Subject: Bench GC-MS with autosampler

We run food and water laboratories and want one instrument that works through the night unattended: a gas chromatograph with a single-quadrupole mass spectrometer and an autosampler for 150 vials. We expect to take 1,000 systems a year.

It has to stand on our benches, within 1,200 mm of width and 750 mm of depth including plugs and cables, under a shelf at 1,100 mm. The whole may weigh 120 kg. It must come apart so that no module is over 60 kg, because two people carry it in. The supply is 230 V, and the total draw is limited to 3,350 W, including the backing pump that we already have on the floor (KF16 hose).

The sampler takes 12 x 32 mm vials with 11 mm caps, up to 10 g full, and at least twelve 15 x 45 mm wash and waste bottles. Any vial should be ready for sampling within 15 s of being called. We use 10 microlitre syringes with 42 mm needles, and the needle must go in within 0.3 s. Our stock of 11 mm septa, 6.4 x 78.5 mm liners and 30 m columns on 7 inch cages must fit. Gas arrives in 1/8 inch tube.

Oven and inlet must run at 350 °C, and the oven must cool from 350 to 50 °C within 5 minutes.

Our technicians clean the ion source often. They must reach it without moving the instrument or taking the sampler off. If the mains fails, nothing may drop onto a vial or the inlet, and the sampler must yield to a push by hand.

The instrument must meet IEC 61010-1.

## Design

**Fitting three machines on one bench**

Width decides the layout. The oven must take a 7 inch cage, 176 mm over its rims. With fan, insulation and a column of electronics beside it, the GC comes to 580 mm. The spectrometer needs about 300 mm and a 150-vial tray about 420. Side by side, with a 55 mm gap for the heated transfer line, that is 580 + 55 + 298 + 422 = 1,355 mm, which is over the 1,200 limit. So the tray goes above the spectrometer, which I keep down to 418 mm; the tray's underside is at 440. The injector tower stands on the GC, over the inlet.

The tray can't rest on the spectrometer, or the two couldn't be serviced apart. It hangs from the GC's top on a 6 mm S355 plate. With the gantry at its left end, the tray's 6.8 kg and 1.5 kg of vials act at most 300 mm outside the plate's most loaded section, beside the GC: 81 N x 300 mm / (272 x 6² / 6 mm³) = 15 MPa, against 355 at yield. Strength is no issue, but stiffness is: I estimate 1.8 mm of sag at the far end. Racks and gantry rails share one frame, so they sag together, and vials are handed over at the near end, where the sag is least.

**Moving a vial**

A two-link arm pivoting behind the racks would have to reach about 290 mm. There, 0.2° of play is 1.0 mm, which uses up nearly all of the pocket's 0.3 mm side play and 0.8 mm lead-in. A Cartesian gantry has the same accuracy everywhere, so I take that: 330 mm of travel in x, 250 in y, 101 in z. Two 9 mm rails, 320 mm apart, carry the gantry. Its belt pulls within 2 mm of the midpoint, so it doesn't rack.

The gripper could hold the vial under the needle, but then its flexibility lies under every draw, and the bottles still need a carrier. A turret does both. On a 58 mm radius, 21 steps give 17.3 mm between centres, enough for 15 mm bottles. It has 15 bottle pockets, three sample pockets and an open section through which the needle reaches the inlet.

The forces are small:

- Gantry: about 2.4 kg at 3 m/s² needs 7 N plus friction; its size 17 stepper is rated at 20 N.
- Cross carriage: 0.7 kg needs 2 N plus friction, against 10 N.
- Lift: about 3 N of weight, against 12 N from a screw of 4 mm lead.
- Jaws: the cam moves the fingers 4 mm in 25°, or 9.2 mm/rad, so 0.1 N m gives 11 N, or 3.6 N a finger before friction. The vial weighs 0.1 N.
- Turret: about 0.04 N m to reach 180°/s in 0.1 s when full, against 0.22 through a 4:1 belt.

The belts run straight off the motors, so a hand can push both horizontal axes with the power off.

The syringe carriage travels 130 mm. Its drive gives 20 N; the two springs of the needle's foot take up to 7, and 13 N on about 0.5 kg, motor inertia included, gives 26 m/s². At a top speed of 1 m/s the stroke takes about 0.17 s. A constant-force reel of 4 N carries the carriage's weight, so the needle stays up without a brake.

**An oven that heats, cools and grows**

The cavity is 305 x 280 mm, with 151 mm between door liner and fan shroud. It is 0.8 mm stainless 304 in ceramic fibre, with a 1,600 W coil round a 170 mm fan. I size its growth for 425 °C, for overshoot. The mouth reaches 169.5 mm from the axis and grows 169.5 x 17e-6 x 400 = 1.15 mm a side. Fixed to the cold front, it would buckle. It floats on four shoulder screws in slots that give 1.7 mm, and the door's liner floats in the same way.

For cooling, two 67 mm ducts open to the rear through flaps on one shaft. An intake that simply opened into the cavity would see only part of the fan's pressure, so a hood leads it to the fan's eye. I estimate about 4 minutes from 350 to 50 °C.

The door is a welded box, because its seal pushes back with 1,223 mm x 0.06 N/mm = 73 N. A positive-opening switch behind it drops a two-pole contactor for heater and fan.

The inlet passes through the GC's top, close under plastic covers. Three slim arms hold it, fibre surrounds it, and a shield with a 30 mm fan cools its nuts.

**Reaching the ion source**

A lid on top of the vacuum chamber is the usual access, but here there are only 20 mm between the spectrometer and the tray's plate. So source, quadrupole and detector all mount on a side plate, hinged at the rear. With the left cover and four screws off, it swings out 60°. Air pressure holds it shut: 361 x 105 mm x 0.1 N/mm² = 3.8 kN on the O-ring. The transfer line's slim tip lets the source swing off it.

The chamber is milled from 6061. A casting would save chips, but its pores would have to be sealed against vacuum. Source and lenses are turned from stainless 316, which is easy to get and clean, though less inert than a nickel alloy.

**Making, buying, wiring**

At 1,000 a year, cabinets and oven are laser-cut and bent, which needs no special dies. Most covers are moulded in flame-retardant PC-ABS with walls of 2 to 3 mm, since they need bosses, curves and snap seats. Racks and turret are moulded in PP against solvents. The inlet's gas-path parts are turned. Motors, rails, belts, turbo pump, quartz quadrupole, ceramics, heaters and supplies are bought.

Tray and tower carry the same four-axis board, and each has one cable to the GC for 24 V and commands. Flat cables roll in clipped loops to the moving axes. High voltage, RF and detector signal pass the vacuum wall through screened feedthroughs of their own.

Spectrometer and GC are built apart and coupled by the transfer line. Then come bracket, posts, tray, tower, turret, analyser lid and racks. The tower slides over one post, and a second steadies it.

**Check against the brief**

- Width: met, about 1,030 mm over the screw heads with the gantry at its left end, about 1,130 with the side plate swung out.
- Depth: met but for the pump hose, with the oven door shut, about 660 mm to the sampler cables' rear bend; mains plugs and pump hose have 180 mm behind the panels, and the hose's bend radius is still to be asked of the buyer. The open door swings out about 385 mm in front.
- Height: met, 978 mm. Lifting the tower off its post takes about 100 more, which still fits.
- Mass: met, 102 kg; the heaviest module is the GC at 50.
- Power: open until the buyer names the backing pump's draw. 1,600 + 60 + 350 + 350 = 2,360 W leaves 990 for it and for conversion losses.
- Vials, bottles and consumables: met; 150 vials, 15 bottles, an 11.2 mm seat for the septa, a 7 mm bore for the liners, 280 mm of oven for the 176 mm cage, and a 1/8 inch gas fitting.
- Vial ready in 15 s: met on paper; 3.3 s of gantry, 2.0 of lift, 0.2 of jaws and 0.9 of turret at rated speeds, plus acceleration, make about 7 s.
- Needle in 0.3 s: about 0.17 s, to be tested through a septum.
- 350 °C and cooling in 5 minutes: to be tested.
- Source access: met; tray and tower stay on, and the open plate carries the source about 100 mm out of the cabinet's left side.
- Power failure: the syringe is balanced. The lift, and the jaws with a vial in them, rest only on their motors' detent, so holding and yielding are both to be tested. If the lift sinks, it needs a balancing spring.
- IEC 61010-1: to be tested, above all the covers near the inlet. There is no stop button; a park key and the syringe door disable the drives. Whether that suffices, a risk assessment must settle before release.
- Cost: not costed.

The weak spots that stay open are the tray's sag, flaps that leak a little when shut, and foot springs with an estimated fatigue margin of only 1.25. Those springs go on life test first, and get more coils if they break.

design.py (build123d, millimetres) builds the pieces and their assembly, and ends with product, the parts list, where each made piece names the folder of its shop programs. Its other words: bodies: what moves as one, the first standing still; joins: how the copies of a body hold; joints: a tree, each at 0 in the pose drawn; stops: copies that meet at the end of a range; loops: pins that close a linkage; couples: gears, screws, belts and cables; followers: pushed along until they touch; springs: their two ends; cables: drawn only; order: each copy with the way it comes from, and how far; show: about six seconds of the product at work; along: threaded on before the wire is fixed; yearly: how many are made in a year; spec: the ratings, loads, sizes and flows of such a product; drives: what moves each axis; tools: tool points with their payload; unit: two parts of one bought reducer or screw. Part 1 of 7:

FILE: design.py
"""Benchtop gas chromatograph (GC) with a quadrupole mass spectrometer (MS), a 150-vial tray and an injector tower.

x runs to the right from the GC's left wall, y back from the oven door, z up from the bench.
Panels, covers and brackets are laid out from that datum, so that both sides of a screwed joint share one hole pattern;
round, repeated and bought pieces have their own origin.
"""

import math
from functools import cache
from typing import NamedTuple

from build123d import *


def rect(u, v, r=0):
    """Outline of a rectangle over two spans; r is one radius, or one for each corner from the low left, anticlockwise."""
    return [(a, b, c) for (a, b), c in zip(((u[0], v[0]), (u[1], v[0]), (u[1], v[1]), (u[0], v[1])), r if isinstance(r, tuple) else (r,) * 4)]


def about(middle, width):
    return (middle - width / 2, middle + width / 2)


def mid(span):
    return (span[0] + span[1]) / 2


def within(span, margin):
    return (span[0] + margin, span[1] - margin)


def sign(way):
    return -1 if way[0] == "-" else 1


def circle(centre, d):
    return rect(about(centre[0], d), about(centre[1], d), d / 2)


def grid(us, vs):
    return [(u, v) for u in us for v in vs]


def row(middle, pitch, count):
    return [middle + pitch * (k - (count - 1) / 2) for k in range(count)]


def square(centre, pitch):
    return grid(about(centre[0], pitch), about(centre[1], pitch))


def polar(centre, r, angles):
    return [(centre[0] + r * math.cos(math.radians(a)), centre[1] + r * math.sin(math.radians(a))) for a in angles]


class Form(NamedTuple):
    """One mass of a moulding: its outline at the rim, its height, its edge radius, and a side profile (axis, outline) that trims it."""
    outline: list
    top: float
    edge: float = 0
    side: tuple = ()


class Shell(NamedTuple):
    """A moulding of even wall that is closed toward way and open at rim."""
    way: str
    rim: float
    forms: list
    wells: list = []  # (outline, floor), sunk in from outside
    notches: list = []  # (outline, height), open to the rim
    windows: list = []  # (way, outline, floor), in a side wall
    pads: list = []  # (outline, floor), left solid inside
    wall: float = 2.5
    draft: float = 1
    inner: float = 0.5  # radius of its inside corners, in walls; tough PP needs none


class Fixing:
    """Like screws that are driven from way: their heads bear at seat, and they clamp a thickness of grip.
    Those at the earthed points have a toothed washer, which bites through the paint."""
    every = []

    def __init__(self, screw, way, seat, grip, points, earthed=()):
        self.screw, self.way, self.seat, self.grip, self.points, self.earthed = screw, way, seat, grip, [*points, *earthed], earthed
        before = sum(len(f.points) for f in Fixing.every if f.screw == screw)
        self.copies = [f"{screw}-{before + k + 1}" for k in range(len(self.points))]
        Fixing.every.append(self)


# ---------------------------------------------------------------- sizes: standard parts
FAR = 1200
NOTCH_DRAFT = 3
WALL = 2.5  # moulded covers
LONG_CORNER = 100  # from this length, a step in a cover's skin is rounded at its foot
EDGE_BREAK, SEAT_HOLE, SEAT_WINDOW = 0.3, 60, 160  # on cut edges that a hand meets; the way round the largest hole and window that stay square
PILOT = 0.8  # core hole of a thread-forming screw, in diameters
DOWEL_PRESS = 0.02  # the hole of a pressed ISO 2338 m6 dowel is reamed this much under size
CLEARANCE = {2: 2.4, 2.5: 2.9, 2.9: 3.2, 3: 3.4, 3.5: 4, 4: 4.5, 6: 6.6}
SCREWS = {  # standard, diameter, length, pitch (negative: it forms its own thread)
    "Tapping screw": ("TAPPING 3.5x9.5", 3.5, 9.5, -1.3), "Long tapping screw": ("TAPPING 3.5x13", 3.5, 13, -1.3), "Small tapping screw": ("TAPPING 2.9x9.5", 2.9, 9.5, -1.1),
    "Screw M2x6": ("ISO4762 M2x6", 2, 6, 0.4), "Screw M2x12": ("ISO4762 M2x12", 2, 12, 0.4), "Screw M2.5x6": ("ISO4762 M2.5x6", 2.5, 6, 0.45),
    "Screw M3x6": ("ISO7380 M3x6", 3, 6, 0.5), "Screw M3x8": ("ISO7380 M3x8", 3, 8, 0.5), "Screw M3x12": ("ISO7380 M3x12", 3, 12, 0.5),
    "Screw M3x25": ("ISO4762 M3x25", 3, 25, 0.5), "Screw M3x30": ("ISO4762 M3x30", 3, 30, 0.5),
    "Screw M4x5": ("ISO4762 M4x5", 4, 5, 0.7), "Screw M4x8": ("ISO7380 M4x8", 4, 8, 0.7), "Screw M4x16": ("ISO4762 M4x16", 4, 16, 0.7),
    "Screw M4x20": ("ISO4762 M4x20", 4, 20, 0.7), "Screw M4x35": ("ISO4762 M4x35", 4, 35, 0.7), "Screw M6x8": ("ISO7380 M6x8", 6, 8, 1), "Screw M6x16": ("ISO4762 M6x16", 6, 16, 1)}
STAINLESS_SCREWS = {f"Stainless screw {size}": SCREWS[f"Screw {size}"] for size in ("M2x6", "M3x6", "M3x8", "M3x12", "M3x25", "M4x8")}  # in the oven and the vacuum
SCREWS |= STAINLESS_SCREWS
HEADS = {"TAPPING": {2.9: (5.5, 2.4), 3.5: (6.6, 2.9)}, "ISO4762": {2: (3.8, 2), 2.5: (4.5, 2.5), 3: (5.5, 3), 4: (7, 4), 6: (10, 6)},
         "ISO7380": {3: (5.7, 1.65), 4: (7.6, 2.2), 6: (10.5, 3.3)}}


class Stepper(NamedTuple):
    side: float
    length: float
    pitch: float
    thread: float
    pilot: float
    shaft: float
    reach: float
    flat: float = 0  # its length, at the end of the shaft


class Rail(NamedTuple):
    width: float
    height: float
    seat: float  # under the heads of its screws
    top: float  # of the block
    block: tuple  # length, width
    holes: tuple  # in the block: pitch along, pitch across, thread


class Unit(NamedTuple):
    """A supply, relay or controller in its case."""
    length: float
    width: float
    height: float
    holes: tuple  # M4, in its underside
    thread: float = 9

    def screws(self, centre, turned=False):
        return [(centre[0] + p[turned], centre[1] + p[not turned]) for p in self.holes]


class Lead(NamedTuple):
    """A single screened feedthrough: its thread, the length of its ceramic in the vacuum, and the depth of its socket."""
    thread: float
    ceramic: float
    socket: float

    @property
    def end(self):
        return self.socket + 22


NEMA17, NEMA14 = Stepper(42.3, 34, 31, 3, 22, 5, 24, 20), Stepper(35, 28, 26, 3, 22, 5, 22, 18)
LIFT_STEPPER, PLUNGER_STEPPER = Stepper(28, 32, 23, 2.5, 22, 5, 133), Stepper(28, 63, 23, 2.5, 22, 6, 102)  # their shafts are lead screws
JAW_STEPPER = Stepper(22, 46, 15.4, 2, 12, 4, 13, 9)  # with its planetary gearbox and encoder
SHAFT_FLAT = 0.5  # the set screws bear on this
LIFT_LEAD, PLUNGER_LEAD, MOTOR_THREAD = 4, 20, 4.5  # the last: depth of the tapped holes in their flanges
RAIL9, RAIL7 = Rail(9, 6.5, 3, 10, (28.9, 20), (10, 15, 3)), Rail(7, 4.8, 2.5, 8, (22.5, 17), (8, 12, 2))
BELT_PITCH, BELT_WIDTH, BELT_BACK, BELT_LAND, BELT_TOOTH = 2, 6, 0.38, 0.26, 0.7  # GT2
PULLEY_TEETH, TURRET_TEETH, BELT_TAKE_UP = 20, 80, 2
PULLEY_R = PULLEY_TEETH * BELT_PITCH / (2 * math.pi)
PULLEY_MIDDLE, IDLER_MIDDLE, IDLER_LENGTH = 11.5, 17.5, 22  # from the hub's or sleeve's end to the belt's middle
CLAMP_LENGTH, CLAMP_HEIGHT, CLAMP_MIDDLE, CLAMP_PITCH, CLAMP_OFFSET = 20, 9, 4.5, 12, 6.5
BUFFER_D, BUFFER_H = 7, 8
SENSOR_H = 5
NUT_D, NUT_H, NUT_FLANGE, NUT_PITCH = 10, 10, 2, 14.5
STANDOFF_D, CLINCH_NUT = 4.2, (5.4, 7.9, 2)  # M4: shank, body, height
CLIP, TOOTHED_T = (10, 12, 7), 0.6  # flat cable clip: length, width, height; toothed washer, pressed flat
BARB = 0.4  # by which snap-in parts catch behind their panels
GROMMETS = {"Base": (18, 14, 1.5), "Wall": (30, 24, 2), "Small": (10, 7, 1.5), "Line": (10, 7, 2)}  # hole, bore, panel
CORD_HOLE = 12  # takes a strain relief bushing
SOCKET_HOLE, SOCKET_END, PLUG_END = 16.2, 11.5, 40  # GX16 connector, from the panel's back
HEAT_SPACER, BONDED_SEAL, VALVE_STUB, CARTRIDGE = (3.2, 7, 4), (10.7, 16, 1.5), 11.5, (6, 20)
BOARD_T = 1.6
MOTION_BOARD, MOTION_HOLES = (140, 100), grid((-62, 62), (-26, 43))
SUPPLY, REGULATOR = Unit(215, 115, 30, ((-75, -25), (-75, 25), (75, -25), (75, 25)), 4), Unit(199, 38, 98, ((-75, 0), (75, 0)))
RELAY, PUMP_CONTROLLER, MODULE = Unit(58, 45, 28, ((-24, 0), (24, 0))), Unit(110, 60, 80, ((-40, 0), (40, 0))), Unit(90, 50, 40, ((-30, 0), (30, 0)))
CONTACTOR = Unit(58, 45, 56, RELAY.holes)
DISC_SPRING = (3.2, 8, 0.4)  # as pressed
TERMINALS = row(0, 8, 4)


def edge_plugs(pitch, edge, lower, upper):
    """Where the plugs stand along the two long edges of a board."""
    return {name: (u, v) for names, v in ((lower, -edge), (upper, edge)) for name, u in zip(names, row(0, pitch, len(names)))}


MOTION_PLUGS = edge_plugs(28, 43, ("motor 1", "motor 2", "motor 3", "motor 4"), ("link", "sensors", "panel", "encoder"))
GC_PLUGS = edge_plugs(30, 62, ("supply", "inlet heater", "valves", "oven", "flaps"), ("screen", "sensors", "tray", "injector", "host")) | {"gas sensors": (62, 20), "contactor": (46, -10), "inlet fan": (70, -10)}
MS_PLUGS = edge_plugs(30, 42, ("supply", "line heater", "fan", "calibrant", "pump"), ("side board", "gauge", "detector", "host"))
SIDE_PLUGS = edge_plugs(30, 42, ("link", "heaters", "filaments"), ("lenses", "quadrupole", "signal"))
FINE_PLUGS = ("sensors", "oven", "inlet fan", "detector", "host")  # JST PH, 2 mm, among the XH of 2.5: no lead fits a plug of its board that has other pins

# ---------------------------------------------------------------- sizes: tray
TRAY_X, TRAY_Y, TRAY_Z = (-440, -18), (-20, 410), (440, 490)
DECK_Y, DECK_TOP, HUMP_RIGHT, HUMP_TOP = (36, 354), 545, -320, 556
RACK_FLOOR, RACK_TOP, RACK_POST, RACK_WIDTH, RACK_Y = 518, 535, 544, 95, (38, 238)
RACKS = row(-173, 96, 3)
VIAL_PITCH, VIAL_POCKET, POCKET_LEAD = 18, 12.2, 0.8  # takes a 12 x 32 vial, which is 11.6 across
RACK_POCKETS, RACK_POCKET_FLOOR, RACK_NOTCH = grid(row(0, VIAL_PITCH, 5), row(1, VIAL_PITCH, 10)), 3, (24, 12)
RACK_PEGS, RACK_PEG = [(side * VIAL_PITCH / 2, 1 + side * 3 * VIAL_PITCH) for side in (-1, 1)], (9.95, 6)  # each stands between four pockets, with 0.15 of play
BRACKET_Z, BRACKET_X, BRACKET_Y = (438, 444), (-305, 138), (48, 320)  # it reaches under the tray's centre of mass
FRAME_T, FRAME_FLOOR, FRAME_X, FRAME_Y = 3, 447, within(TRAY_X, 4), within(TRAY_Y, 5)
TRAY_KEY, TRAY_LAMPS = (-80, 456), [(x, 456) for x in (-120, -112, -107.5, -103, -95)]
KEY_SIZE = (16, 9)
GANTRY_X, GANTRY_Y, GANTRY_Z, GANTRY_SEAM, LEG_DEPTH = (-422, -357), (-5, 395), (494, 667), -390, 37
ARCH_Z, SLOT_Z = 570, (644, 653)
GANTRY_RANGE, CROSS_RANGE, LIFT_RANGE, JAW_RANGE = (-25, 305), (-160, 90), (-26, 75), (-4, 0)
SLED_X, SLED_T, SLED_Y, SLED_TOP = (-402, -368), 3, (6, 384), 660
SLED_Z = FRAME_FLOOR + RAIL9.top
X_RAILS, X_RAIL_HOLES = (35, 355), row(0, 80, 5)
X_RAIL_MIDDLE = mid(SLED_X) + mid(GANTRY_RANGE)
X_MOTOR, X_MOTOR_Z, X_IDLER, X_CLAMP = (-46, 200), 479, (-424, 200), -378
X_BELT_Z = FRAME_FLOOR + IDLER_MIDDLE
BEAM_X, BEAM_Z, BEAM_Y = (-390, -386), (574, 660), within(SLED_Y, SLED_T)
BEAM_PORTS = [(-395, 580), (-395, 654)]
Y_RAIL_Z, Y_BLOCK, Y_RAIL_HOLES = 634, 210, row(0, 60, 5)
Y_RAIL_MIDDLE = Y_BLOCK + mid(CROSS_RANGE)
Y_MOTOR, Y_IDLER = (345, 606), (20, 606)
Y_BELT_X = BEAM_X[1] + IDLER_MIDDLE
CROSS_X, CROSS_TONGUE = about(BEAM_X[1] + RAIL9.top + 1.5, 3), (646, 652)
COLUMN_X, COLUMN_Y, COLUMN_Z, COLUMN_T = (-356, -323), (174, 243), (569, 712), 3
MAST_X, MAST_Y, MAST_Z, MAST_R = (-399, -320), (165, 250), (671, 748), 24
GRIP = (-283, 203)
LIFT_RAIL_Y, LIFT_BLOCK, LIFT_SCREW, LIFT_RAIL_HOLES = 187, 616, (-338, 219), (-52.5, -7.5, 52.5)  # on the rail's pitch of 15
LIFT_RAIL_MIDDLE = LIFT_BLOCK + mid(LIFT_RANGE)
ARM_X, ARM_Z, ARM_NOSE = COLUMN_X[0] + COLUMN_T + RAIL7.top, (606, 626), 5
LIFT_BUFFER, COLUMN_CABLE_HOLE, COLUMN_NOTCH = (-336, GRIP[1]), (236, 649), 234
HOOD_X, HOOD_Y, HOOD_Z = (-319, -251), (166, 239), (587, 658)
GRIPPER_BRACKET_X, GRIPPER_BRACKET_FRONT, GRIPPER_BRACKET_T = (-316, -254), 178, 3
GRIPPER_D, GRIPPER_FLATS, GRIPPER_Z, FINGER_TIP = 58, 52, (585, 591), 567
FINGER_ANGLES, FINGER_R, FINGER_PIN, SLIDER, FINGER_END, FINGER_CAP = (270, 30, 150), 11, 8, (16, 6, 3), 2.5, 3.7
PILLARS, PILLAR_H = polar(GRIP, 25.5, (90, 210, 330)), 12
CAM_D, CAM_Z, CAM_TURN = 44, 591.2, 25
TRAY_BOARD = (-380, 200, 536)
STATION, TRAY_SOCKET_X, TRAY_SOCKET_Z, BEAM_CABLE_HOLE = (-379, 300), -58, 461, (368, 640)
TRAY_COVER_X, TRAY_COVER_Y, TRAY_COVER_TOP, RACK_SENSOR = (-316, -48), (250, 350), 564, (-92, 554)
X_LOOP_Y, X_CLIPS, Y_LOOP_X, Y_CLIP, CROSS_LEDGE = 300, (-240, -376), -378, 175, 599  # the flat cables roll in loops between their clips
LIFT_CLIPS = [(236.5, 668), (222.5, 617)]


def block_holes(rail, along, across, turned=False):
    points = grid(about(along, rail.holes[0]), about(across, rail.holes[1]))
    return [p[::-1] for p in points] if turned else points


def rail_stops(rail, middle, travel):
    """Where the buffers stand that the block meets at the ends of its travel."""
    return (middle + travel[0] - (rail.block[0] + BUFFER_D) / 2, middle + travel[1] + (rail.block[0] + BUFFER_D) / 2)


X_BUFFERS = grid(rail_stops(RAIL9, mid(SLED_X), GANTRY_RANGE), X_RAILS[:1])
Y_BUFFERS = grid(rail_stops(RAIL9, Y_BLOCK, CROSS_RANGE), [Y_RAIL_Z])
TRAY_BOLTS = Fixing("Screw M6x8", "+Z", FRAME_FLOOR, FRAME_T, [(-290, 110), (-100, 226), (-48, 110)])
X_RAIL_SCREWS = Fixing("Screw M3x6", "+Z", FRAME_FLOOR + RAIL9.seat, RAIL9.seat, grid([X_RAIL_MIDDLE + a for a in X_RAIL_HOLES], X_RAILS))
SLED_SCREWS = Fixing("Screw M3x6", "+Z", SLED_Z + SLED_T, SLED_T, [p for y in X_RAILS for p in block_holes(RAIL9, mid(SLED_X), y)])
X_MOTOR_SCREWS = Fixing("Screw M3x6", "-Z", X_MOTOR_Z - 2, 2, square(X_MOTOR, NEMA17.pitch))
X_BRIDGE_SCREWS = Fixing("Screw M3x6", "+Z", FRAME_FLOOR + 2, 2, grid([-43], about(X_MOTOR[1], 84)))
X_IDLER_SCREW = Fixing("Screw M3x25", "+Z", FRAME_FLOOR + IDLER_LENGTH, IDLER_LENGTH, [X_IDLER])
X_CLAMP_SCREWS = Fixing("Screw M3x12", "+Z", SLED_Z + SLED_T + CLAMP_HEIGHT, CLAMP_HEIGHT, grid(about(X_CLAMP, CLAMP_PITCH), [X_MOTOR[1] - PULLEY_R - CLAMP_OFFSET]))
X_SENSOR_SCREW = Fixing("Screw M3x8", "+Z", FRAME_FLOOR + SENSOR_H, SENSOR_H, [(-420, 70)])
TRAY_BASE_SCREWS = Fixing("Long tapping screw", "-Z", BRACKET_Z[1], FRAME_T, grid((-415, -230, -45), (-3, 393)))
TRAY_BOARD_SCREWS = Fixing("Small tapping screw", "-Z", TRAY_BOARD[2] - BOARD_T, BOARD_T, [(TRAY_BOARD[0] + v, TRAY_BOARD[1] + u) for u, v in MOTION_HOLES])
STATION_SCREWS = Fixing("Tapping screw", "+Z", HUMP_TOP, 2, grid(about(STATION[0], 70), [STATION[1]]))
TRAY_COVER_SCREWS = Fixing("Tapping screw", "-Z", DECK_TOP - WALL, WALL, grid((-280, -84), [300]))
BEAM_SCREWS = [Fixing("Screw M4x8", way, y, SLED_T, BEAM_PORTS) for way, y in zip(("-Y", "+Y"), SLED_Y)]
Y_RAIL_SCREWS = Fixing("Screw M3x6", "+X", BEAM_X[1] + RAIL9.seat, RAIL9.seat, grid([Y_RAIL_MIDDLE + a for a in Y_RAIL_HOLES], [Y_RAIL_Z]))
Y_MOTOR_SCREWS = Fixing("Screw M3x8", "+X", BEAM_X[1], 4, square(Y_MOTOR, NEMA14.pitch))
Y_IDLER_SCREW = Fixing("Screw M3x25", "+X", BEAM_X[1] + IDLER_LENGTH, IDLER_LENGTH, [Y_IDLER])
Y_SENSOR_SCREW = Fixing("Screw M3x8", "+X", BEAM_X[1] + SENSOR_H, SENSOR_H, [(42, 619)])
CROSS_SCREWS = Fixing("Screw M3x6", "+X", CROSS_X[1], 3, block_holes(RAIL9, Y_BLOCK, Y_RAIL_Z))
Y_CLAMP_SCREWS = Fixing("Screw M3x12", "+X", CROSS_X[1] + CLAMP_HEIGHT, CLAMP_HEIGHT, grid(about(Y_BLOCK, CLAMP_PITCH), [Y_MOTOR[1] + PULLEY_R + CLAMP_OFFSET]))
BLIND_SCREWS = Fixing("Screw M3x6", "-Z", BEAM_Z[0] - 1, 1, grid([-368], (70, 195, 320)))
GANTRY_LEFT_SCREWS = Fixing("Screw M3x6", "-X", GANTRY_SEAM - WALL, WALL, grid((70, 290), [600]))
GANTRY_RIGHT_SCREWS = Fixing("Tapping screw", "-X", GANTRY_SEAM - WALL, WALL, grid((19, 371), (510, 552)))
COLUMN_SCREWS = Fixing("Screw M3x8", "+X", COLUMN_X[0] + COLUMN_T, COLUMN_T, grid((201, 213, 225), [mid(CROSS_TONGUE)]))
LIFT_RAIL_SCREWS = Fixing("Screw M2x6", "+X", COLUMN_X[0] + COLUMN_T + RAIL7.seat, RAIL7.seat, grid([LIFT_RAIL_Y], [LIFT_RAIL_MIDDLE + a for a in LIFT_RAIL_HOLES]))
LIFT_SENSOR_SCREW = Fixing("Screw M3x8", "+X", COLUMN_X[0] + COLUMN_T + SENSOR_H, SENSOR_H, [(LIFT_SCREW[1], 680)])  # sees the arm at the top of its stroke
LIFT_MOTOR_SCREWS = Fixing("Screw M2.5x6", "-Z", COLUMN_Z[1] - COLUMN_T, COLUMN_T, square(LIFT_SCREW, LIFT_STEPPER.pitch)[2:])
ARM_SCREWS = Fixing("Screw M2x6", "+X", ARM_X + 4, 4, block_holes(RAIL7, LIFT_BLOCK, LIFT_RAIL_Y, True))
LIFT_NUT_SCREWS = Fixing("Screw M2x6", "+Z", ARM_Z[1] + NUT_FLANGE, NUT_FLANGE, grid([LIFT_SCREW[0]], about(LIFT_SCREW[1], NUT_PITCH)))
CARRIAGE_COVER_SCREWS = Fixing("Screw M3x6", "+X", COLUMN_X[0] + COLUMN_T + WALL, WALL, grid([236.5], (600, 635)))
MAST_SCREW = Fixing("Screw M3x6", "+Z", COLUMN_Z[1] + 2, 2, [(-340, 192)])
GRIPPER_SCREWS = Fixing("Screw M3x8", "+Z", ARM_Z[0] + ARM_NOSE, ARM_NOSE, grid((-311, -303), [GRIP[1]]))
JAW_MOTOR_SCREWS = Fixing("Screw M2x6", "-Z", ARM_Z[0] - GRIPPER_BRACKET_T, GRIPPER_BRACKET_T, square(GRIP, JAW_STEPPER.pitch))
PILLAR_SCREWS = Fixing("Screw M3x6", "+Z", ARM_Z[0], GRIPPER_BRACKET_T, PILLARS)
HOOD_SCREWS = Fixing("Small tapping screw", "+Y", GRIPPER_BRACKET_FRONT + GRIPPER_BRACKET_T, GRIPPER_BRACKET_T, grid(about(mid(HOOD_X), 46), [642]))

TRAY_BASE = Shell(
    "+Z", TRAY_Z[0],
    [(rect(TRAY_X, TRAY_Y, 6), TRAY_Z[1], 1.5), (rect(within(TRAY_X, 3), DECK_Y, 6), DECK_TOP, 3), (rect((TRAY_X[0] + 1.5, HUMP_RIGHT), within(DECK_Y, -1), 6), HUMP_TOP, 2)],
    wells=[(rect((RACKS[0] - 48, RACKS[2] + 48), (DECK_Y[0] - 6, RACK_Y[1] + 1), 2), RACK_FLOOR), (rect(about(STATION[0], 91), about(STATION[1], 61), 5), HUMP_TOP - 2)],
    pads=[(rect((RACKS[2], TRAY_X[1]), (DECK_Y[0] - 6, RACK_Y[1] + 1), 2), RACK_FLOOR)],
    notches=[(rect((TRAY_X[1] - 4, TRAY_X[1] + 4), within(BRACKET_Y, -2)), BRACKET_Z[1] + 0.5)],
    windows=[("-Y", rect(about(TRAY_KEY[0], KEY_SIZE[0] - 2), about(TRAY_KEY[1], KEY_SIZE[1] - 2)), TRAY_Y[0] + 3.5)])
RACK_WELL_R = 0.5  # at the foot of the well's walls: as much as the racks leave free
RAIL_CORE, RAIL_CORE_R = rect((RACKS[2] + 50, TRAY_X[1] - 6.9), (DECK_Y[0] + 5, RACK_Y[1])), 0.6  # hollows the rail on the racks' right
TRAY_COVER = Shell("+Z", DECK_TOP, [(rect(TRAY_COVER_X, TRAY_COVER_Y, 4), TRAY_COVER_TOP, 2)], notches=[(rect(about(RACK_SENSOR[0], 8), about(TRAY_COVER_Y[0], 10)), RACK_SENSOR[1] + 5)], draft=2)
RACK = Shell(
    "+Z", 0, [(rect(about(0, RACK_WIDTH), about(0, RACK_Y[1] - RACK_Y[0]), 2), RACK_TOP - RACK_FLOOR)],
    wells=[(circle(p, VIAL_POCKET), RACK_POCKET_FLOOR) for p in RACK_POCKETS], wall=1.6, inner=0)


def gantry_outline(*opening):
    """The side view of a gantry cover: two legs, and the opening between them, given from the front."""
    (y0, y1), (z0, z1) = GANTRY_Y, GANTRY_Z
    front = [(y0 + LEG_DEPTH, z0), *opening]
    return [(y0, z0, 2), *front, *[(y0 + y1 - y, z) for y, z in front[::-1]], (y1, z0, 2), (y1, z1, 3), (y0, z1, 3)]


LEG_NOTCHES = [rect(about(y, 11), about(GANTRY_Z[0], 10)) for y in within(SLED_Y, 1.5)]
GANTRY_LEFT = Shell(
    "-X", GANTRY_SEAM, [(gantry_outline((GANTRY_Y[0] + LEG_DEPTH, ARCH_Z)), GANTRY_X[0], 1.5)],
    wells=[(circle(p, 9), GANTRY_SEAM - WALL) for p in GANTRY_LEFT_SCREWS.points + GANTRY_RIGHT_SCREWS.points], notches=[(o, SLED_X[0] - 6) for o in LEG_NOTCHES])
GANTRY_RIGHT = Shell(
    "+X", GANTRY_SEAM, [(gantry_outline((GANTRY_Y[0] + LEG_DEPTH, ARCH_Z), (SLED_Y[0], ARCH_Z), (SLED_Y[0], SLOT_Z[1])), GANTRY_X[1], 1.5)],
    notches=[(rect(within(GANTRY_Y, 6), (ARCH_Z - 4, BEAM_Z[1] + 1)), GANTRY_X[1] - 3), *[(o, SLED_X[1] + 2) for o in LEG_NOTCHES]])
CARRIAGE_COVER = Shell("+X", COLUMN_X[0], [(rect(within(MAST_Y, -10), (ARCH_Z - 10, MAST_Z[0] + 10)), MAST_X[1] + 10, 0,
                                            ("Z", rect((COLUMN_X[0] - 10, MAST_X[1]), MAST_Y, (0, MAST_R, 4, 0))))],
                       wells=[(circle(p, 7), CARRIAGE_COVER_SCREWS.seat) for p in CARRIAGE_COVER_SCREWS.points])
CARRIAGE_COVER_Z = (COLUMN_Z[0] + COLUMN_T + 1, MAST_Z[0] - 0.5)
MAST = Shell("+Z", MAST_Z[0], [(rect(MAST_X, MAST_Y, (5, MAST_R, 4, 5)), MAST_Z[1], 2)], wells=[(circle(MAST_SCREW.points[0], 8), MAST_SCREW.seat)],
             notches=[(rect(about(MAST_X[1], 9), about(GRIP[1], 13)), MAST_Z[1] - 4)], wall=2, draft=0.7)
HOOD = Shell("-Y", HOOD_Y[1], [(rect(HOOD_X, HOOD_Z, 2), HOOD_Y[0], 1.5)],
             notches=[(rect((HOOD_X[0] - 5, HOOD_X[1] - 6), (HOOD_Z[0] - 5, HOOD_Z[0] + 5.5)), HOOD_Y[0] + 5), (rect(about(HOOD_X[0], 9), (HOOD_Z[0], 620)), GRIP[1] - 7)], wall=2, draft=0.6)
BRACKET_COVER_SCREWS = Fixing("Screw M3x6", "+Z", BRACKET_Z[1] + WALL, WALL, [(5, 140), (10, 265), (115, 255)])
SHIELD_X, SHIELD_Y, SHIELD_T, SHIELD_TOP, SHIELD_EARS = (86, 136), (166, 222), 1.5, 485, (116, 100)  # its ears flank the inlet's nuts, and end at these y
FAN_WALL_X, FAN_WALL_Y, FAN_WALL_T, INLET_FAN, INLET_FAN_SIZE, FAN_LEAD_X = (-12, 136), (224, 242), 2, (mid(SHIELD_X), 468), (30, 10, 24), 100  # the fan: side, depth, pitch of its screws
SHIELD_SCREWS = Fixing("Screw M3x6", "+Z", BRACKET_Z[1] + SHIELD_T, SHIELD_T, grid(about(mid(SHIELD_X), 20), [211]))
FAN_WALL_SCREWS = Fixing("Screw M3x6", "+Z", BRACKET_Z[1] + FAN_WALL_T, FAN_WALL_T, grid((25, 80), [236]))
INLET_FAN_SCREWS = Fixing("Screw M3x12", "+Y", FAN_WALL_Y[0] + FAN_WALL_T + INLET_FAN_SIZE[1], INLET_FAN_SIZE[1], square(INLET_FAN, INLET_FAN_SIZE[2]))
BRACKET_COVER = Shell("+Z", TRAY_Z[0], [([(-17, TRAY_Y[0], 3), (141, -14, 22), (141, 330, 6), (-17, 330, 3)], TRAY_Z[1] - 0.5, 1.5)],
                      wells=[(circle(p, 10), BRACKET_COVER_SCREWS.seat) for p in BRACKET_COVER_SCREWS.points],
                      notches=[(rect(about(-17, 8), within(BRACKET_Y, -2)), BRACKET_Z[1] + 0.5), (rect((104, 150), (TRAY_Y[0] - 5, 40)), TRAY_Z[0] + 3),
                               (rect(about(141, 10), (70, 160)), 470), (rect(about(FAN_LEAD_X, 8), about(330, 10)), 450)])  # the inlet fan's outlet, and its lead's way in

# ---------------------------------------------------------------- sizes: injector tower
TURRET, TURRET_D, TURRET_Z, TURRET_RIM, TURRET_FLOOR_Z = (66, 85), 152, (499.5, 542), 534, 510
POCKET_R, POCKET_STEP, BOTTLE_POCKET = 58, 360 / 21, 15.6  # takes a 15 x 45 wash bottle
NEEDLE_ANGLE = 180 - 8 * POCKET_STEP  # the open section of the turret stands under the needle
NEEDLE = tuple(round(v, 1) for v in polar(TURRET, POCKET_R, [NEEDLE_ANGLE])[0])
SAMPLE_POCKETS = polar(TURRET, POCKET_R, row(180, 15, 3))
BOTTLE_ANGLES = [NEEDLE_ANGLE + k * POCKET_STEP for k in (*range(2, 7), *range(10, 20))]  # 5 for waste, 10 for solvent
SAMPLE_TOP, CAP_D, CAP_TOP = 562, 78, 560
CAP_SEAT, CAP_BOSS = TURRET_Z[1] + 0.6, 18  # the cap stands on a raised hub, so that the gate's stub under its rim hangs free
SAMPLE_FLOOR, SAMPLE_TROUGH, HAND_OVER = 528, 551, 210  # a capped vial ends below the holder's top, and the fingers reach it in a trough
TOWER_FOOT_Z, TOWER_FOOT_D = (490, 498), 134
TOWER_X, TOWER_SEAM, TOWER_BACK, TOWER_TOP = (24, 135), 168, 215, 978
HOUSING_X, HOUSING_FRONT, HOUSING_BOTTOM = (-27, 36), 90, 700
STEP_RIGHT, STEP_FRONT, SHAFT_RIGHT, SHAFT_FRONT, SHAFT_BOTTOM = 66, 105, 77, 126, 612
TOWER_LAMPS = [(18, z) for z in (760, 752, 746.5, 741, 733)]
SYRINGE_DOOR_X, SYRINGE_DOOR_Z, SYRINGE_DOOR_FRONT, DOOR_PIVOT = (78, 133), (571, 970), 97, (85, 107)
PIVOT_SHOULDER = 4.5
SYRINGE_RANGE, PLUNGER_RANGE, FOOT_RANGE = (-130, 0), (0, 55), (0, 41)
SPINE_X, SPINE_Y, SPINE_Z, POST, POST_D = (66.5, 130), (TOWER_SEAM, 174), (TOWER_FOOT_Z[1], 958), (110, 185), 12
STEADY_POST, STEADY_PIN, POST_GRIP = (104, 80), 6, 20
SPINE_PORTS = [(72.5, 190), (125, 175)]
SIDE_PLATE_X, SIDE_PLATE_Y, SIDE_PLATE_Z = (63.5, 66.5), (129.5, 208), (564, 965)
Z_MOTOR, Z_IDLER, Z_CLAMP = (149, 590), (149, 790), 750
Z_BELT_X = SIDE_PLATE_X[1] + IDLER_MIDDLE
Z_BLOCK, Z_RAIL_HOLES = 673, (-60, -20, 20, 40)
Z_RAIL_MIDDLE = Z_BLOCK + mid(SYRINGE_RANGE)
CARRIAGE_Y, CARRIAGE_X, CARRIAGE_Z = SPINE_Y[0] - RAIL9.top, (Z_BELT_X + CLAMP_MIDDLE, 126), (630, 813)
CARRIAGE_T, SYRINGE_FLANGE = 3, 2
HOLDER_X, HOLDER_Y = about(NEEDLE[0], 20), (118, CARRIAGE_Y - CARRIAGE_T)
GUIDE_X, GUIDE_Z, HOLDER_Z = about(NEEDLE[0], 24), (630, 653), (697, 707)
FLANGE_SEAT = HOLDER_Z[1] - SYRINGE_FLANGE - 0.15
NEEDLE_TIP, NEEDLE_LENGTH, BARREL_D = 579, 42, 6.5  # 10 microlitre syringe
FOOT_RODS, FOOT_Z, SPRING_D, SPRING_WIRE = grid(about(NEEDLE[0], 13), [133]), (578, 580), 7, 0.5
SPRING_COILS, SPRING_FREE, SPRING_POCKET, SPRING_SEAT = 31, 76, 7.4, 643  # each spring stands in a pocket of the guide, and presses with 0.8 to 3.5 N
PLUNGER_SCREW, PLUNGER_BLOCK, SLIDE_Z, PLUNGER_RAIL_HOLES = (NEEDLE[0], 137), 732, (712, 722), (-12, 3, 33)
PLUNGER_RAIL_MIDDLE = PLUNGER_BLOCK + mid(PLUNGER_RANGE)
SLIDE_BACK = HOLDER_Y[1] - RAIL7.top
TURRET_MOTOR, TURRET_BELT_Z, FOOT_CABLE_HOLE = (48, 191.8), 477.5, (35, 166)
TURRET_BEARINGS, HUB_Z, HUB_PILOT, DRIVE_PIN = (492, 504), (510, 515), (20, 3), (-12, 0)  # the spindle ends low, so that the turret comes out under the tower
TURRET_LIFT, TURRET_SHOULDER, TURRET_THREAD = HUB_Z[1] + HUB_PILOT[1] + 1 - TURRET_Z[0], (5, 45), 6
TURRET_SCREW_Z = CAP_TOP + 0.1  # its shoulder seats in the spindle, and its head leaves the cap unloaded
TOWER_BOARD = (SIDE_PLATE_X[1] - 16, 160, 830)
POST_SHANK, POST_SCREW_Z, TOWER_CABLE_HOLE, CARRIAGE_CABLE_HOLE = 23, 560, (48, 548), (148, 930)
DOOR_CATCH, DOOR_CATCH_H, INDEX_R = (123, 930), 9, 18
BALANCER, BALANCER_SIZE, BALANCER_EYE = (111, 890), (26, 9), (122, 790)  # carries the carriage's weight
Z_LOOP_HOLE, Z_CLIPS = (140, 846), [(136, 866), (132, 860)]

Z_BUFFERS = grid([NEEDLE[0]], rail_stops(RAIL9, Z_BLOCK, SYRINGE_RANGE))
PLUNGER_BUFFER = (NEEDLE[0], rail_stops(RAIL7, PLUNGER_BLOCK, PLUNGER_RANGE)[1])
SPINE_SCREWS = Fixing("Screw M4x16", "-Z", TOWER_FOOT_Z[0], 8, SPINE_PORTS)
TURRET_MOTOR_SCREWS = Fixing("Screw M3x12", "-Z", TOWER_FOOT_Z[0], 8, square(TURRET_MOTOR, NEMA14.pitch))
HOUSING_SCREWS = Fixing("Screw M3x12", "+Z", TOWER_FOOT_Z[1] + 4, 4, polar(TURRET, 15.5, (90, 210, 330)))
TURRET_SENSOR_SCREW = Fixing("Screw M3x12", "-Z", TOWER_FOOT_Z[0] - SENSOR_H, SENSOR_H, [(TURRET[0], TURRET[1] - INDEX_R - 8)])  # looks down on the pulley's index hole
TURRET_SCREWS = Fixing("Small tapping screw", "-Z", TURRET_FLOOR_Z - 2, 2, polar(TURRET, 35, (110, 230, 350)))
SIDE_PLATE_SCREWS = Fixing("Screw M3x8", "-X", SIDE_PLATE_X[0], 3, grid([182], (630, 730, 930)))
Z_MOTOR_SCREWS = Fixing("Screw M3x6", "+X", SIDE_PLATE_X[1], 3, square(Z_MOTOR, NEMA17.pitch))
Z_IDLER_SCREW = Fixing("Screw M3x25", "+X", SIDE_PLATE_X[1] + IDLER_LENGTH, IDLER_LENGTH, [Z_IDLER])
Z_RAIL_SCREWS = Fixing("Screw M3x8", "-Y", SPINE_Y[0] - RAIL9.seat, RAIL9.seat, grid([NEEDLE[0]], [Z_RAIL_MIDDLE + a for a in Z_RAIL_HOLES]))
Z_SENSOR_SCREW = Fixing("Screw M3x8", "-Y", SPINE_Y[0] - SENSOR_H, SENSOR_H, [(95, 795)])
DOOR_CATCH_SCREWS = Fixing("Screw M3x12", "-Y", SPINE_Y[0] - 7, 7, grid([DOOR_CATCH[0]], about(DOOR_CATCH[1], 24)))
CARRIAGE_SCREWS = Fixing("Screw M3x6", "-Y", HOLDER_Y[1], CARRIAGE_T, block_holes(RAIL9, Z_BLOCK, NEEDLE[0], True))
BALANCER_SCREW = Fixing("Screw M3x12", "-Y", SPINE_Y[0] - 6, 6, [BALANCER])
BALANCER_EYE_SCREW = Fixing("Screw M3x6", "+Y", CARRIAGE_Y + 0.8, 0.8, [BALANCER_EYE])
Z_CLAMP_SCREWS = Fixing("Screw M3x12", "-X", CARRIAGE_X[0] - CLAMP_HEIGHT, CLAMP_HEIGHT, grid([Z_MOTOR[0] - PULLEY_R - CLAMP_OFFSET], about(Z_CLAMP, CLAMP_PITCH)))
GUIDE_SCREWS = Fixing("Screw M3x12", "+Y", CARRIAGE_Y, CARRIAGE_T, grid(about(NEEDLE[0], 12), [mid(GUIDE_Z)]))
HOLDER_SCREWS = Fixing("Screw M3x12", "+Y", CARRIAGE_Y, CARRIAGE_T, grid(about(NEEDLE[0], 12), [mid(HOLDER_Z)]))
KEEPER_SCREWS = Fixing("Screw M3x8", "+Z", HOLDER_Z[1] + 2, 2, grid(about(NEEDLE[0], 13), [140]))
PLUNGER_RAIL_SCREWS = Fixing("Screw M2x6", "-Y", HOLDER_Y[1] - RAIL7.seat, RAIL7.seat, grid([NEEDLE[0]], [PLUNGER_RAIL_MIDDLE + a for a in PLUNGER_RAIL_HOLES]))
SLIDE_SCREWS = Fixing("Screw M2x6", "-Y", SLIDE_BACK - 4, 4, block_holes(RAIL7, PLUNGER_BLOCK, NEEDLE[0], True))
PLUNGER_MOTOR_SCREWS = Fixing("Screw M2.5x6", "-Z", CARRIAGE_Z[1] - CARRIAGE_T, CARRIAGE_T, square(PLUNGER_SCREW, PLUNGER_STEPPER.pitch))
PLUNGER_NUT_SCREWS = Fixing("Screw M2x6", "+Z", SLIDE_Z[1] + NUT_FLANGE, NUT_FLANGE, grid(about(PLUNGER_SCREW[0], NUT_PITCH), [PLUNGER_SCREW[1]]))
TOWER_BOARD_SCREWS = Fixing("Screw M3x6", "-X", TOWER_BOARD[0] - BOARD_T, BOARD_T, [(TOWER_BOARD[1] + v, TOWER_BOARD[2] + u) for u, v in MOTION_HOLES])
TOWER_REAR_SCREWS = Fixing("Screw M3x8", "+Y", SPINE_Y[1] + WALL, WALL, grid([89], (530, 720, 930)))
TOWER_FRONT_SCREWS = Fixing("Tapping screw", "+Y", 120, WALL, grid([12], (718, 958)))

TURRET_GAP = [*polar(TURRET, 43, (24, 64)), *polar(TURRET, 62, [65]), *polar(TURRET, 100, (75, 21))]  # its rear edge runs along the syringe carriage


def on_turret(half, tip):
    """An outline that is symmetric about the middle sample pocket, from its rear half and its tip."""
    return [(TURRET[0] + u, TURRET[1] + v, r) for u, v, r in (*half, tip, *[(u, -v, r) for u, v, r in half[::-1]])]


TURRET_BODY = Shell(
    "+Z", TURRET_RIM,
    [(circle(TURRET, TURRET_D - 2), TURRET_Z[1], 1), (on_turret(((-42, 15.5, 4), (-59, 31.5, 5), (-68, 26, 6)), (-76, 0, 50)), SAMPLE_TOP, 1)],
    wells=[*[(circle(p, BOTTLE_POCKET - 0.3), TURRET_Z[0] + 4) for p in polar(TURRET, POCKET_R, BOTTLE_ANGLES)], *[(circle(p, VIAL_POCKET), SAMPLE_FLOOR) for p in SAMPLE_POCKETS],
           (on_turret(((-45, 14.5, 2), (-57, 27, 3), (-62.5, 24.5, 3)), (-68.5, 0, 30)), SAMPLE_TROUGH)],
    pads=[(rect(about(TURRET[0] - 64, 12), about(TURRET[1] + v, 9)), SAMPLE_TROUGH) for v in about(0, 60)],  # where the trough's ends run into the holder's wall
    wall=2, draft=0.6, inner=0)
TURRET_DISH = Shell("-Z", TURRET_FLOOR_Z, [(circle(TURRET, TURRET_D), TURRET_Z[0], 1)], wells=[(circle(p, 7), TURRET_SCREWS.seat) for p in TURRET_SCREWS.points], wall=2, inner=0)
TURRET_CAP = Shell("+Z", 0, [(circle((0, 0), CAP_D), CAP_TOP - CAP_SEAT - 2.5, 9), (circle((0, 0), CAP_D - 13), CAP_TOP - CAP_SEAT, 1)], wall=2, draft=28, inner=0)


def tower_form(x, front, bottom, top, *nose):
    """One upright mass of the tower's front; nose: the corners of its plan between its two sides."""
    return (rect(within(x, -10), (bottom, top)), front - 10, 0, ("Z", [(x[0], TOWER_SEAM + 10), *nose, (x[1], TOWER_SEAM + 10)]))


TOWER_FRONT = Shell("-Y", TOWER_SEAM, [
    tower_form(HOUSING_X, HOUSING_FRONT, HOUSING_BOTTOM, TOWER_TOP, (HOUSING_X[0], 122, 12), (-6, HOUSING_FRONT, 12), (HOUSING_X[1], HOUSING_FRONT, 4)),
    tower_form((10, STEP_RIGHT), STEP_FRONT, HOUSING_BOTTOM - 3, TOWER_TOP - 1, (10, STEP_FRONT, 4), (STEP_RIGHT, STEP_FRONT, 5)),
    tower_form((TOWER_X[0], SHAFT_RIGHT), SHAFT_FRONT, SHAFT_BOTTOM, TOWER_TOP - 2, (TOWER_X[0], SHAFT_FRONT, 12), (SHAFT_RIGHT, SHAFT_FRONT))],
    notches=[([(30, 600), (85, 600), (85, 969), (70, 969), (70, 620), (30, 620)], SHAFT_FRONT + 3)])
TOWER_REAR = Shell(
    "+Y", TOWER_SEAM,
    [([(TOWER_X[0], SPINE_Z[0] + 0.5), (TOWER_X[1], SPINE_Z[0] + 0.5), (TOWER_X[1], SYRINGE_DOOR_Z[1], 3), (SHAFT_RIGHT, SYRINGE_DOOR_Z[1]), (SHAFT_RIGHT, TOWER_TOP, 3),
       (HOUSING_X[0], TOWER_TOP, 3), (HOUSING_X[0], HOUSING_BOTTOM, 3), (TOWER_X[0], HOUSING_BOTTOM)], TOWER_BACK, 1.5)],
    wells=[(circle(p, 8), f.seat) for f in (TOWER_REAR_SCREWS, TOWER_FRONT_SCREWS) for p in f.points],
    notches=[(rect(within(TOWER_X, 5.5), about(SPINE_Z[0], 12)), TOWER_BACK - 3.5)])
SYRINGE_DOOR = Shell(
    "-Y", TOWER_SEAM - 1,
    [(rect(within(SYRINGE_DOOR_X, -10), SYRINGE_DOOR_Z), SYRINGE_DOOR_FRONT - 10, 0,
      ("Z", [(SYRINGE_DOOR_X[0] - 1, 180), (SYRINGE_DOOR_X[0] - 1, 100, 6), (96, 100), (100, SYRINGE_DOOR_FRONT), (SYRINGE_DOOR_X[1] + 1, SYRINGE_DOOR_FRONT, 3), (SYRINGE_DOOR_X[1] + 1, 180)]))],
    wells=[(circle((SYRINGE_DOOR_X[1] + 1, 601), 34), SYRINGE_DOOR_FRONT + 2)],
    notches=[(rect((70, 95), (560, 964)), 118), (rect((92, 127), about(SYRINGE_DOOR_Z[0], 10)), 104), (rect((70, 86), (958, 965.5)), 102.3)], wall=2)

# ---------------------------------------------------------------- sizes: gas chromatograph
STEEL, LINER_T, FLANGE, EDGE = 1.5, 0.8, 20, 12  # sheet of the cabinets and of the oven; flanges, and the screws' distance from their backs
GC_X, GC_TOP, BACK, BASE_Z, SKIRT_Z, DECK_Z, DECK_T = (0, 580), 490, 540, 34, 6, 431, 3
GC_INSIDE = within(GC_X, STEEL)
PLINTH_Y, MID_WALL, FASCIA_Y, FASCIA_X, FASCIA_FRONT = 20, (431, 431 + STEEL), 30, (434, 580), 3
OVEN_X, OVEN_Z, OVEN_FRONT, OVEN_BACK = (STEEL, MID_WALL[0]), (BASE_Z, DECK_Z - DECK_T), 50, 305
OVEN_AXIS = (216, 232)
SHOULDER = 2  # of the screws that guide the oven's mouth and the door's latch
CAVITY_X, CAVITY_Z, CAVITY_Y, SHROUD_Y = about(OVEN_AXIS[0], 305), about(OVEN_AXIS[1], 280), (OVEN_FRONT + STEEL + SHOULDER, 262), 215
MOUTH_Y, MOUTH_RIM, MOUTH_GAP, MOUTH_TAB = (CAVITY_Y[0] - STEEL, CAVITY_Y[0]), 17, 4, (70, 35)  # at 425 C the mouth grows 1.1 toward each side of the cold front
MOUTH_POSTS = grid(within(CAVITY_X, -28), [OVEN_AXIS[1]]) + grid([OVEN_AXIS[0]], within(CAVITY_Z, -28))
DUCTS, DUCT_D, DUCT_WALL, DUCT_PLAY, DUCT_FLANGE = grid([326], about(OVEN_AXIS[1], 196)), 70, 1.5, 3, (90, 2, 76)  # the hot liner grows round the ducts; the flange: side, thickness, pitch
DUCT_Y, DUCT_END, DUCT_SLEEVE_D = (SHROUD_Y - 2, CAVITY_Y[1]), BACK, 94  # the intake opens into its hood, the exhaust behind the shroud; both end at the cabinet's outside
GUARD_T, GUARD_SLOT, GUARD_PITCH = 1, 7.5, 9
FLAP_AXIS, FLAP_SHAFT_Z, FLAP_SEAT, FLAP_HOLES = (DUCTS[0][0], 460), (DUCTS[0][1] - DUCT_D / 2 - 6, 404), 15, (-12, 12)  # the oval flaps seat in the bores at this slant
FLAP_OPEN = 90 - FLAP_SEAT
FLAP_PLAY = 0.6  # between an open flap and its bore: the hot shaft grows down from its coupling
GC_REAR_FLANGE = FLANGE + 2  # the rear panel's foot
INTAKE_X, INTAKE_Z, INTAKE_DEPTH, INTAKE_T = (OVEN_AXIS[0] + 6, CAVITY_X[1] - 3), (CAVITY_Z[0] + 3.5, OVEN_AXIS[1] - 6), 36, 0.5  # the hood that leads fresh air to the fan's eye
EYE_R, SHROUD_SLOT, OVEN_SENSOR = 70, 7, (196, 112)
FAN_D, FAN_Y, HEATER_R, FAN_SEAT, FAN_HUB_LENGTH = 170, 254, 100, 6, 12
FAN_SHOULDER = OVEN_BACK - FAN_Y  # from the motor's face
DOOR_X, DOOR_Z, DOOR_BACK, DOOR_HINGE, HINGE_T = (1, 429.5), (37, 427), 44, (14, 32), 6
DOOR_FRAME_X, DOOR_FRAME_Z, DOOR_FRAME_FRONT, DOOR_SEAL_T = within(DOOR_X, 3.6), within(OVEN_Z, HINGE_T + 1), 8, 10
DOOR_OPEN, STOP_R, STOP_ANGLE = 100, 16, -90
DOOR_STOP = polar(DOOR_HINGE, STOP_R, [STOP_ANGLE])[0]
LATCH_X, LATCH_R, LATCH_LIFT, LATCH_T = 380, 24, 6, 1.5
LATCH_GUIDES, LATCH_BACK = grid([413], (52, 118)), DOOR_BACK + 0.1 - SHOULDER
BUTTON_Y, PAWL_Y, PAWL_Z = (3.6, 15.5), (LATCH_BACK - LATCH_T - 6.5, LATCH_BACK - LATCH_T), (BASE_Z - 3, 60)
DOOR_LINER_X, DOOR_LINER_Z, DOOR_LINER_SHOULDER = within(CAVITY_X, 6), within(CAVITY_Z, 6), 20
DOOR_LINER_BACK = DOOR_BACK + DOOR_LINER_SHOULDER - 0.2
DOOR_LINER_POSTS = grid(within(CAVITY_X, 18), [OVEN_AXIS[1]]) + grid([OVEN_AXIS[0]], within(CAVITY_Z, 18))
WEDGE_TOP, WEDGE_FOOT, WEDGE_LIP, BEZEL_HEIGHT = 430, (-27, 302), 287, 81
WEDGE_LEAN = math.degrees(math.atan2(FASCIA_FRONT - WEDGE_FOOT[0], WEDGE_TOP - WEDGE_FOOT[1]))
STATUS_BAR = ((540, 576), (399.5, 403.5))

TOP_COVER_X, COVER_BACK, SCOOP = (150, 430.6), 330, (353, 25)
POWER_KEY, DOOR_SWITCH, RATING_PLATE = (56, 18.5), (400, 400), ((494, 562), (12, 24))
KEY_LEADS_Z = 18
INLET_Z, INSERT_TOP, SEPTUM_Z, INLET_TOP, INLET_FLANGE = (392, 464), 483, 481, 488, 451
INLET_LINER, INSERT_FLANGE, INSERT_NUT_Z, SEPTUM_NUT_Z = (4, 6.4, 78.5), 2.3, 458.5, 476.5
INLET_PORTS = {"carrier": ("+X", 469.6, 8), "purge": ("-X", 473.7, 8), "split": ("+Y", 456, 9.2)}  # way, height, radius
INLET_BLOCK_D, INLET_BLOCK_Z, INLET_HEATERS, INLET_LEADS_Z = 32, (INLET_Z[0] + 8, INLET_FLANGE), grid([0], (-10.5, 10.5)), 425  # it reaches above the needle's tip
INLET_SLEEVE_D, INLET_CAP, INLET_FLANGE_T, INLET_ARMS, INLET_ARM = 56, (58, 13), 3, (60, 180, 300), (23, 8)  # the flange's arms point away from the cover's wall; reach and width
REDUCER, COLUMN_NIPPLE = (INLET_Z[0] - 29, 37), 11  # the reducing nut's hexagon: its foot and length
LINE_AXIS = (122, 303)  # of the transfer line: y, z
COLUMN_CAGE, CAGE_R, HANGER_Z, HEATER_LEADS, LEAD_BUSH_D = (120, 150), 76, 290, (130, 300), 12
GC_BOARD, GC_BOARD_SIZE, GC_BOARD_HOLES = (190, 330), (180, 140), grid((-82, 15, 82), (-62, 62))
TRANSFORMER, GC_SUPPLY, OVEN_RELAY, OVEN_CONTACTOR, MANIFOLD = (506, 430), (520, 200), (420, 290), (420, 350), (110, 450)
MANIFOLD_H, TRAP_LENGTH, MANIFOLD_PORTS = 28, 56, {"-Y": 13.5, "+Y": 6.5}
VALVE_NOSE, VALVE_BORE, VALVE_RING = 10, 6, 1.5  # its O-ring, so far from its tip, parts the two ports
GC_MAINS, SAMPLER_SOCKETS, HOST_SOCKETS = (520, 215), [(475, 440), (510, 440)], [(545, 440), (-290, 236)]
WALL_CABLE_HOLES, BASE_CABLE_HOLE = [(360, 455), (360, 232), (110, 420.5), (345, 70)], (470, 80)
GAS_PORTS = row(MANIFOLD[0], 28, 3)  # septum purge, carrier gas, split vent
GAS_HOLE, GAS_WAY = (GAS_PORTS[1], DECK_Z + 12), 93
VENT_PORTS, UNION_D = grid(GAS_PORTS[::2], [DECK_Z + 21]), 8  # purge and split vent, for a fume line or flow meter
FOOT_D = 30

GC_FEET = Fixing("Screw M4x8", "+Z", BASE_Z, STEEL, grid((50, 530), (90, 505)))
PLINTH_SCREWS = Fixing("Tapping screw", "+Y", PLINTH_Y + STEEL, STEEL, grid((20, 200, 330, 560), [14]))
UNDER = BASE_Z - STEEL
OVEN_FRONT_FOOT = Fixing("Tapping screw", "-Z", UNDER, STEEL, grid((100, 330), [OVEN_FRONT + EDGE]))
OVEN_BACK_FOOT = Fixing("Tapping screw", "-Z", UNDER, STEEL, grid((100, 330), [OVEN_BACK + EDGE]))
COLUMN_FOOT = Fixing("Tapping screw", "-Z", UNDER, STEEL, grid((465, 550), [FASCIA_Y + EDGE]))
GC_REAR_FOOT = Fixing("Tapping screw", "-Z", UNDER, STEEL, grid((100, 330, 490), [BACK - EDGE - 2]))
SIDE_SCREW_Z, SKIRT_SCREWS = (110, 390), grid((80, 280, 480), [17])
REAR_EDGE = grid([BACK - EDGE], SIDE_SCREW_Z)  # these screws bond the painted panels to the rear panel, which has the earth stud
MID_WALL_SCREWS = Fixing("Tapping screw", "+X", MID_WALL[1], STEEL, grid((OVEN_FRONT + EDGE, OVEN_BACK + EDGE), SIDE_SCREW_Z))
GC_LEFT_SCREWS = Fixing("Tapping screw", "-X", 0, STEEL, SKIRT_SCREWS + grid((OVEN_FRONT + EDGE, OVEN_BACK + EDGE), SIDE_SCREW_Z), REAR_EDGE)
GC_RIGHT_SCREWS = Fixing("Tapping screw", "+X", GC_X[1], STEEL, SKIRT_SCREWS + grid([FASCIA_Y + EDGE], SIDE_SCREW_Z), REAR_EDGE)
DECK_SCREWS = Fixing("Tapping screw", "+Z", DECK_Z, DECK_T, grid((60, 165, 415), (OVEN_FRONT + EDGE, OVEN_BACK + EDGE)))
GAS_COVER_SCREWS = Fixing("Tapping screw", "+Y", BACK, STEEL, grid((60, 380), [GC_TOP - EDGE]))
FASCIA_SCREWS = Fixing("Tapping screw", "+Y", FASCIA_Y + STEEL, STEEL, grid(within(FASCIA_X, 24), (62, 262, 462)))
DOOR_SCREWS = Fixing("Tapping screw", "+Y", DOOR_BACK, STEEL, [(28, 64), (340, 64), *grid((28, 412), (232, 408))])
BUTTON_SCREWS = Fixing("Screw M3x12", "-Y", BUTTON_Y[0] + 1.9, BUTTON_Y[1] - BUTTON_Y[0] - 1.9, grid(about(LATCH_X, 32), [44]))
PAWL_SCREWS = Fixing("Screw M3x8", "-Y", PAWL_Y[0], PAWL_Y[1] - PAWL_Y[0], grid(about(LATCH_X, 14), [55]))
HINGE_SCREWS = [Fixing("Screw M4x8", way, z, t, grid((26, 46), [31])) for way, z, t in (("-Z", UNDER, STEEL), ("+Z", DECK_Z, DECK_T))]
SHROUD_SCREWS = Fixing("Stainless screw M4x8", "-Y", SHROUD_Y, LINER_T, grid(about(OVEN_AXIS[0], 130), about(OVEN_AXIS[1], 250)))
FAN_MOTOR_SCREWS = Fixing("Screw M4x8", "-Y", OVEN_BACK, STEEL, square(OVEN_AXIS, 56))
HEATER_SCREWS = Fixing("Stainless screw M3x6", "-Y", SHROUD_Y, LINER_T, polar(OVEN_AXIS, HEATER_R, (0, 90, 180, 270)))
DUCT_SCREWS = Fixing("Screw M3x6", "+Y", BACK + GUARD_T, STEEL + GUARD_T, [p for duct in DUCTS for p in square(duct, DUCT_FLANGE[2])])
OVEN_SENSOR_SCREWS = Fixing("Screw M3x6", "+Y", OVEN_BACK + STEEL + 2.5, 2.5, grid(about(OVEN_SENSOR[0], 20), [OVEN_SENSOR[1]]))
FLAP_MOTOR_SCREWS = Fixing("Screw M3x6", "-Z", OVEN_Z[1], DECK_T, square(FLAP_AXIS, NEMA17.pitch))
INLET_SCREWS = Fixing("Screw M3x30", "+Z", INLET_FLANGE + INLET_FLANGE_T, INLET_FLANGE + INLET_FLANGE_T - DECK_Z, polar(NEEDLE, INLET_ARM[0], INLET_ARMS))
BRACKET_SCREWS = Fixing("Screw M4x20", "+Z", BRACKET_Z[1], BRACKET_Z[1] - DECK_Z, [(14, 80), (14, 200), (14, 295), (126, 295)])  # next to the oven's walls
BRACKET_SEATS = [*BRACKET_SCREWS.points, STEADY_POST]
MANIFOLD_SCREWS = Fixing("Screw M4x8", "-Z", OVEN_Z[1], DECK_T, grid(about(MANIFOLD[0], 88), [MANIFOLD[1]]))
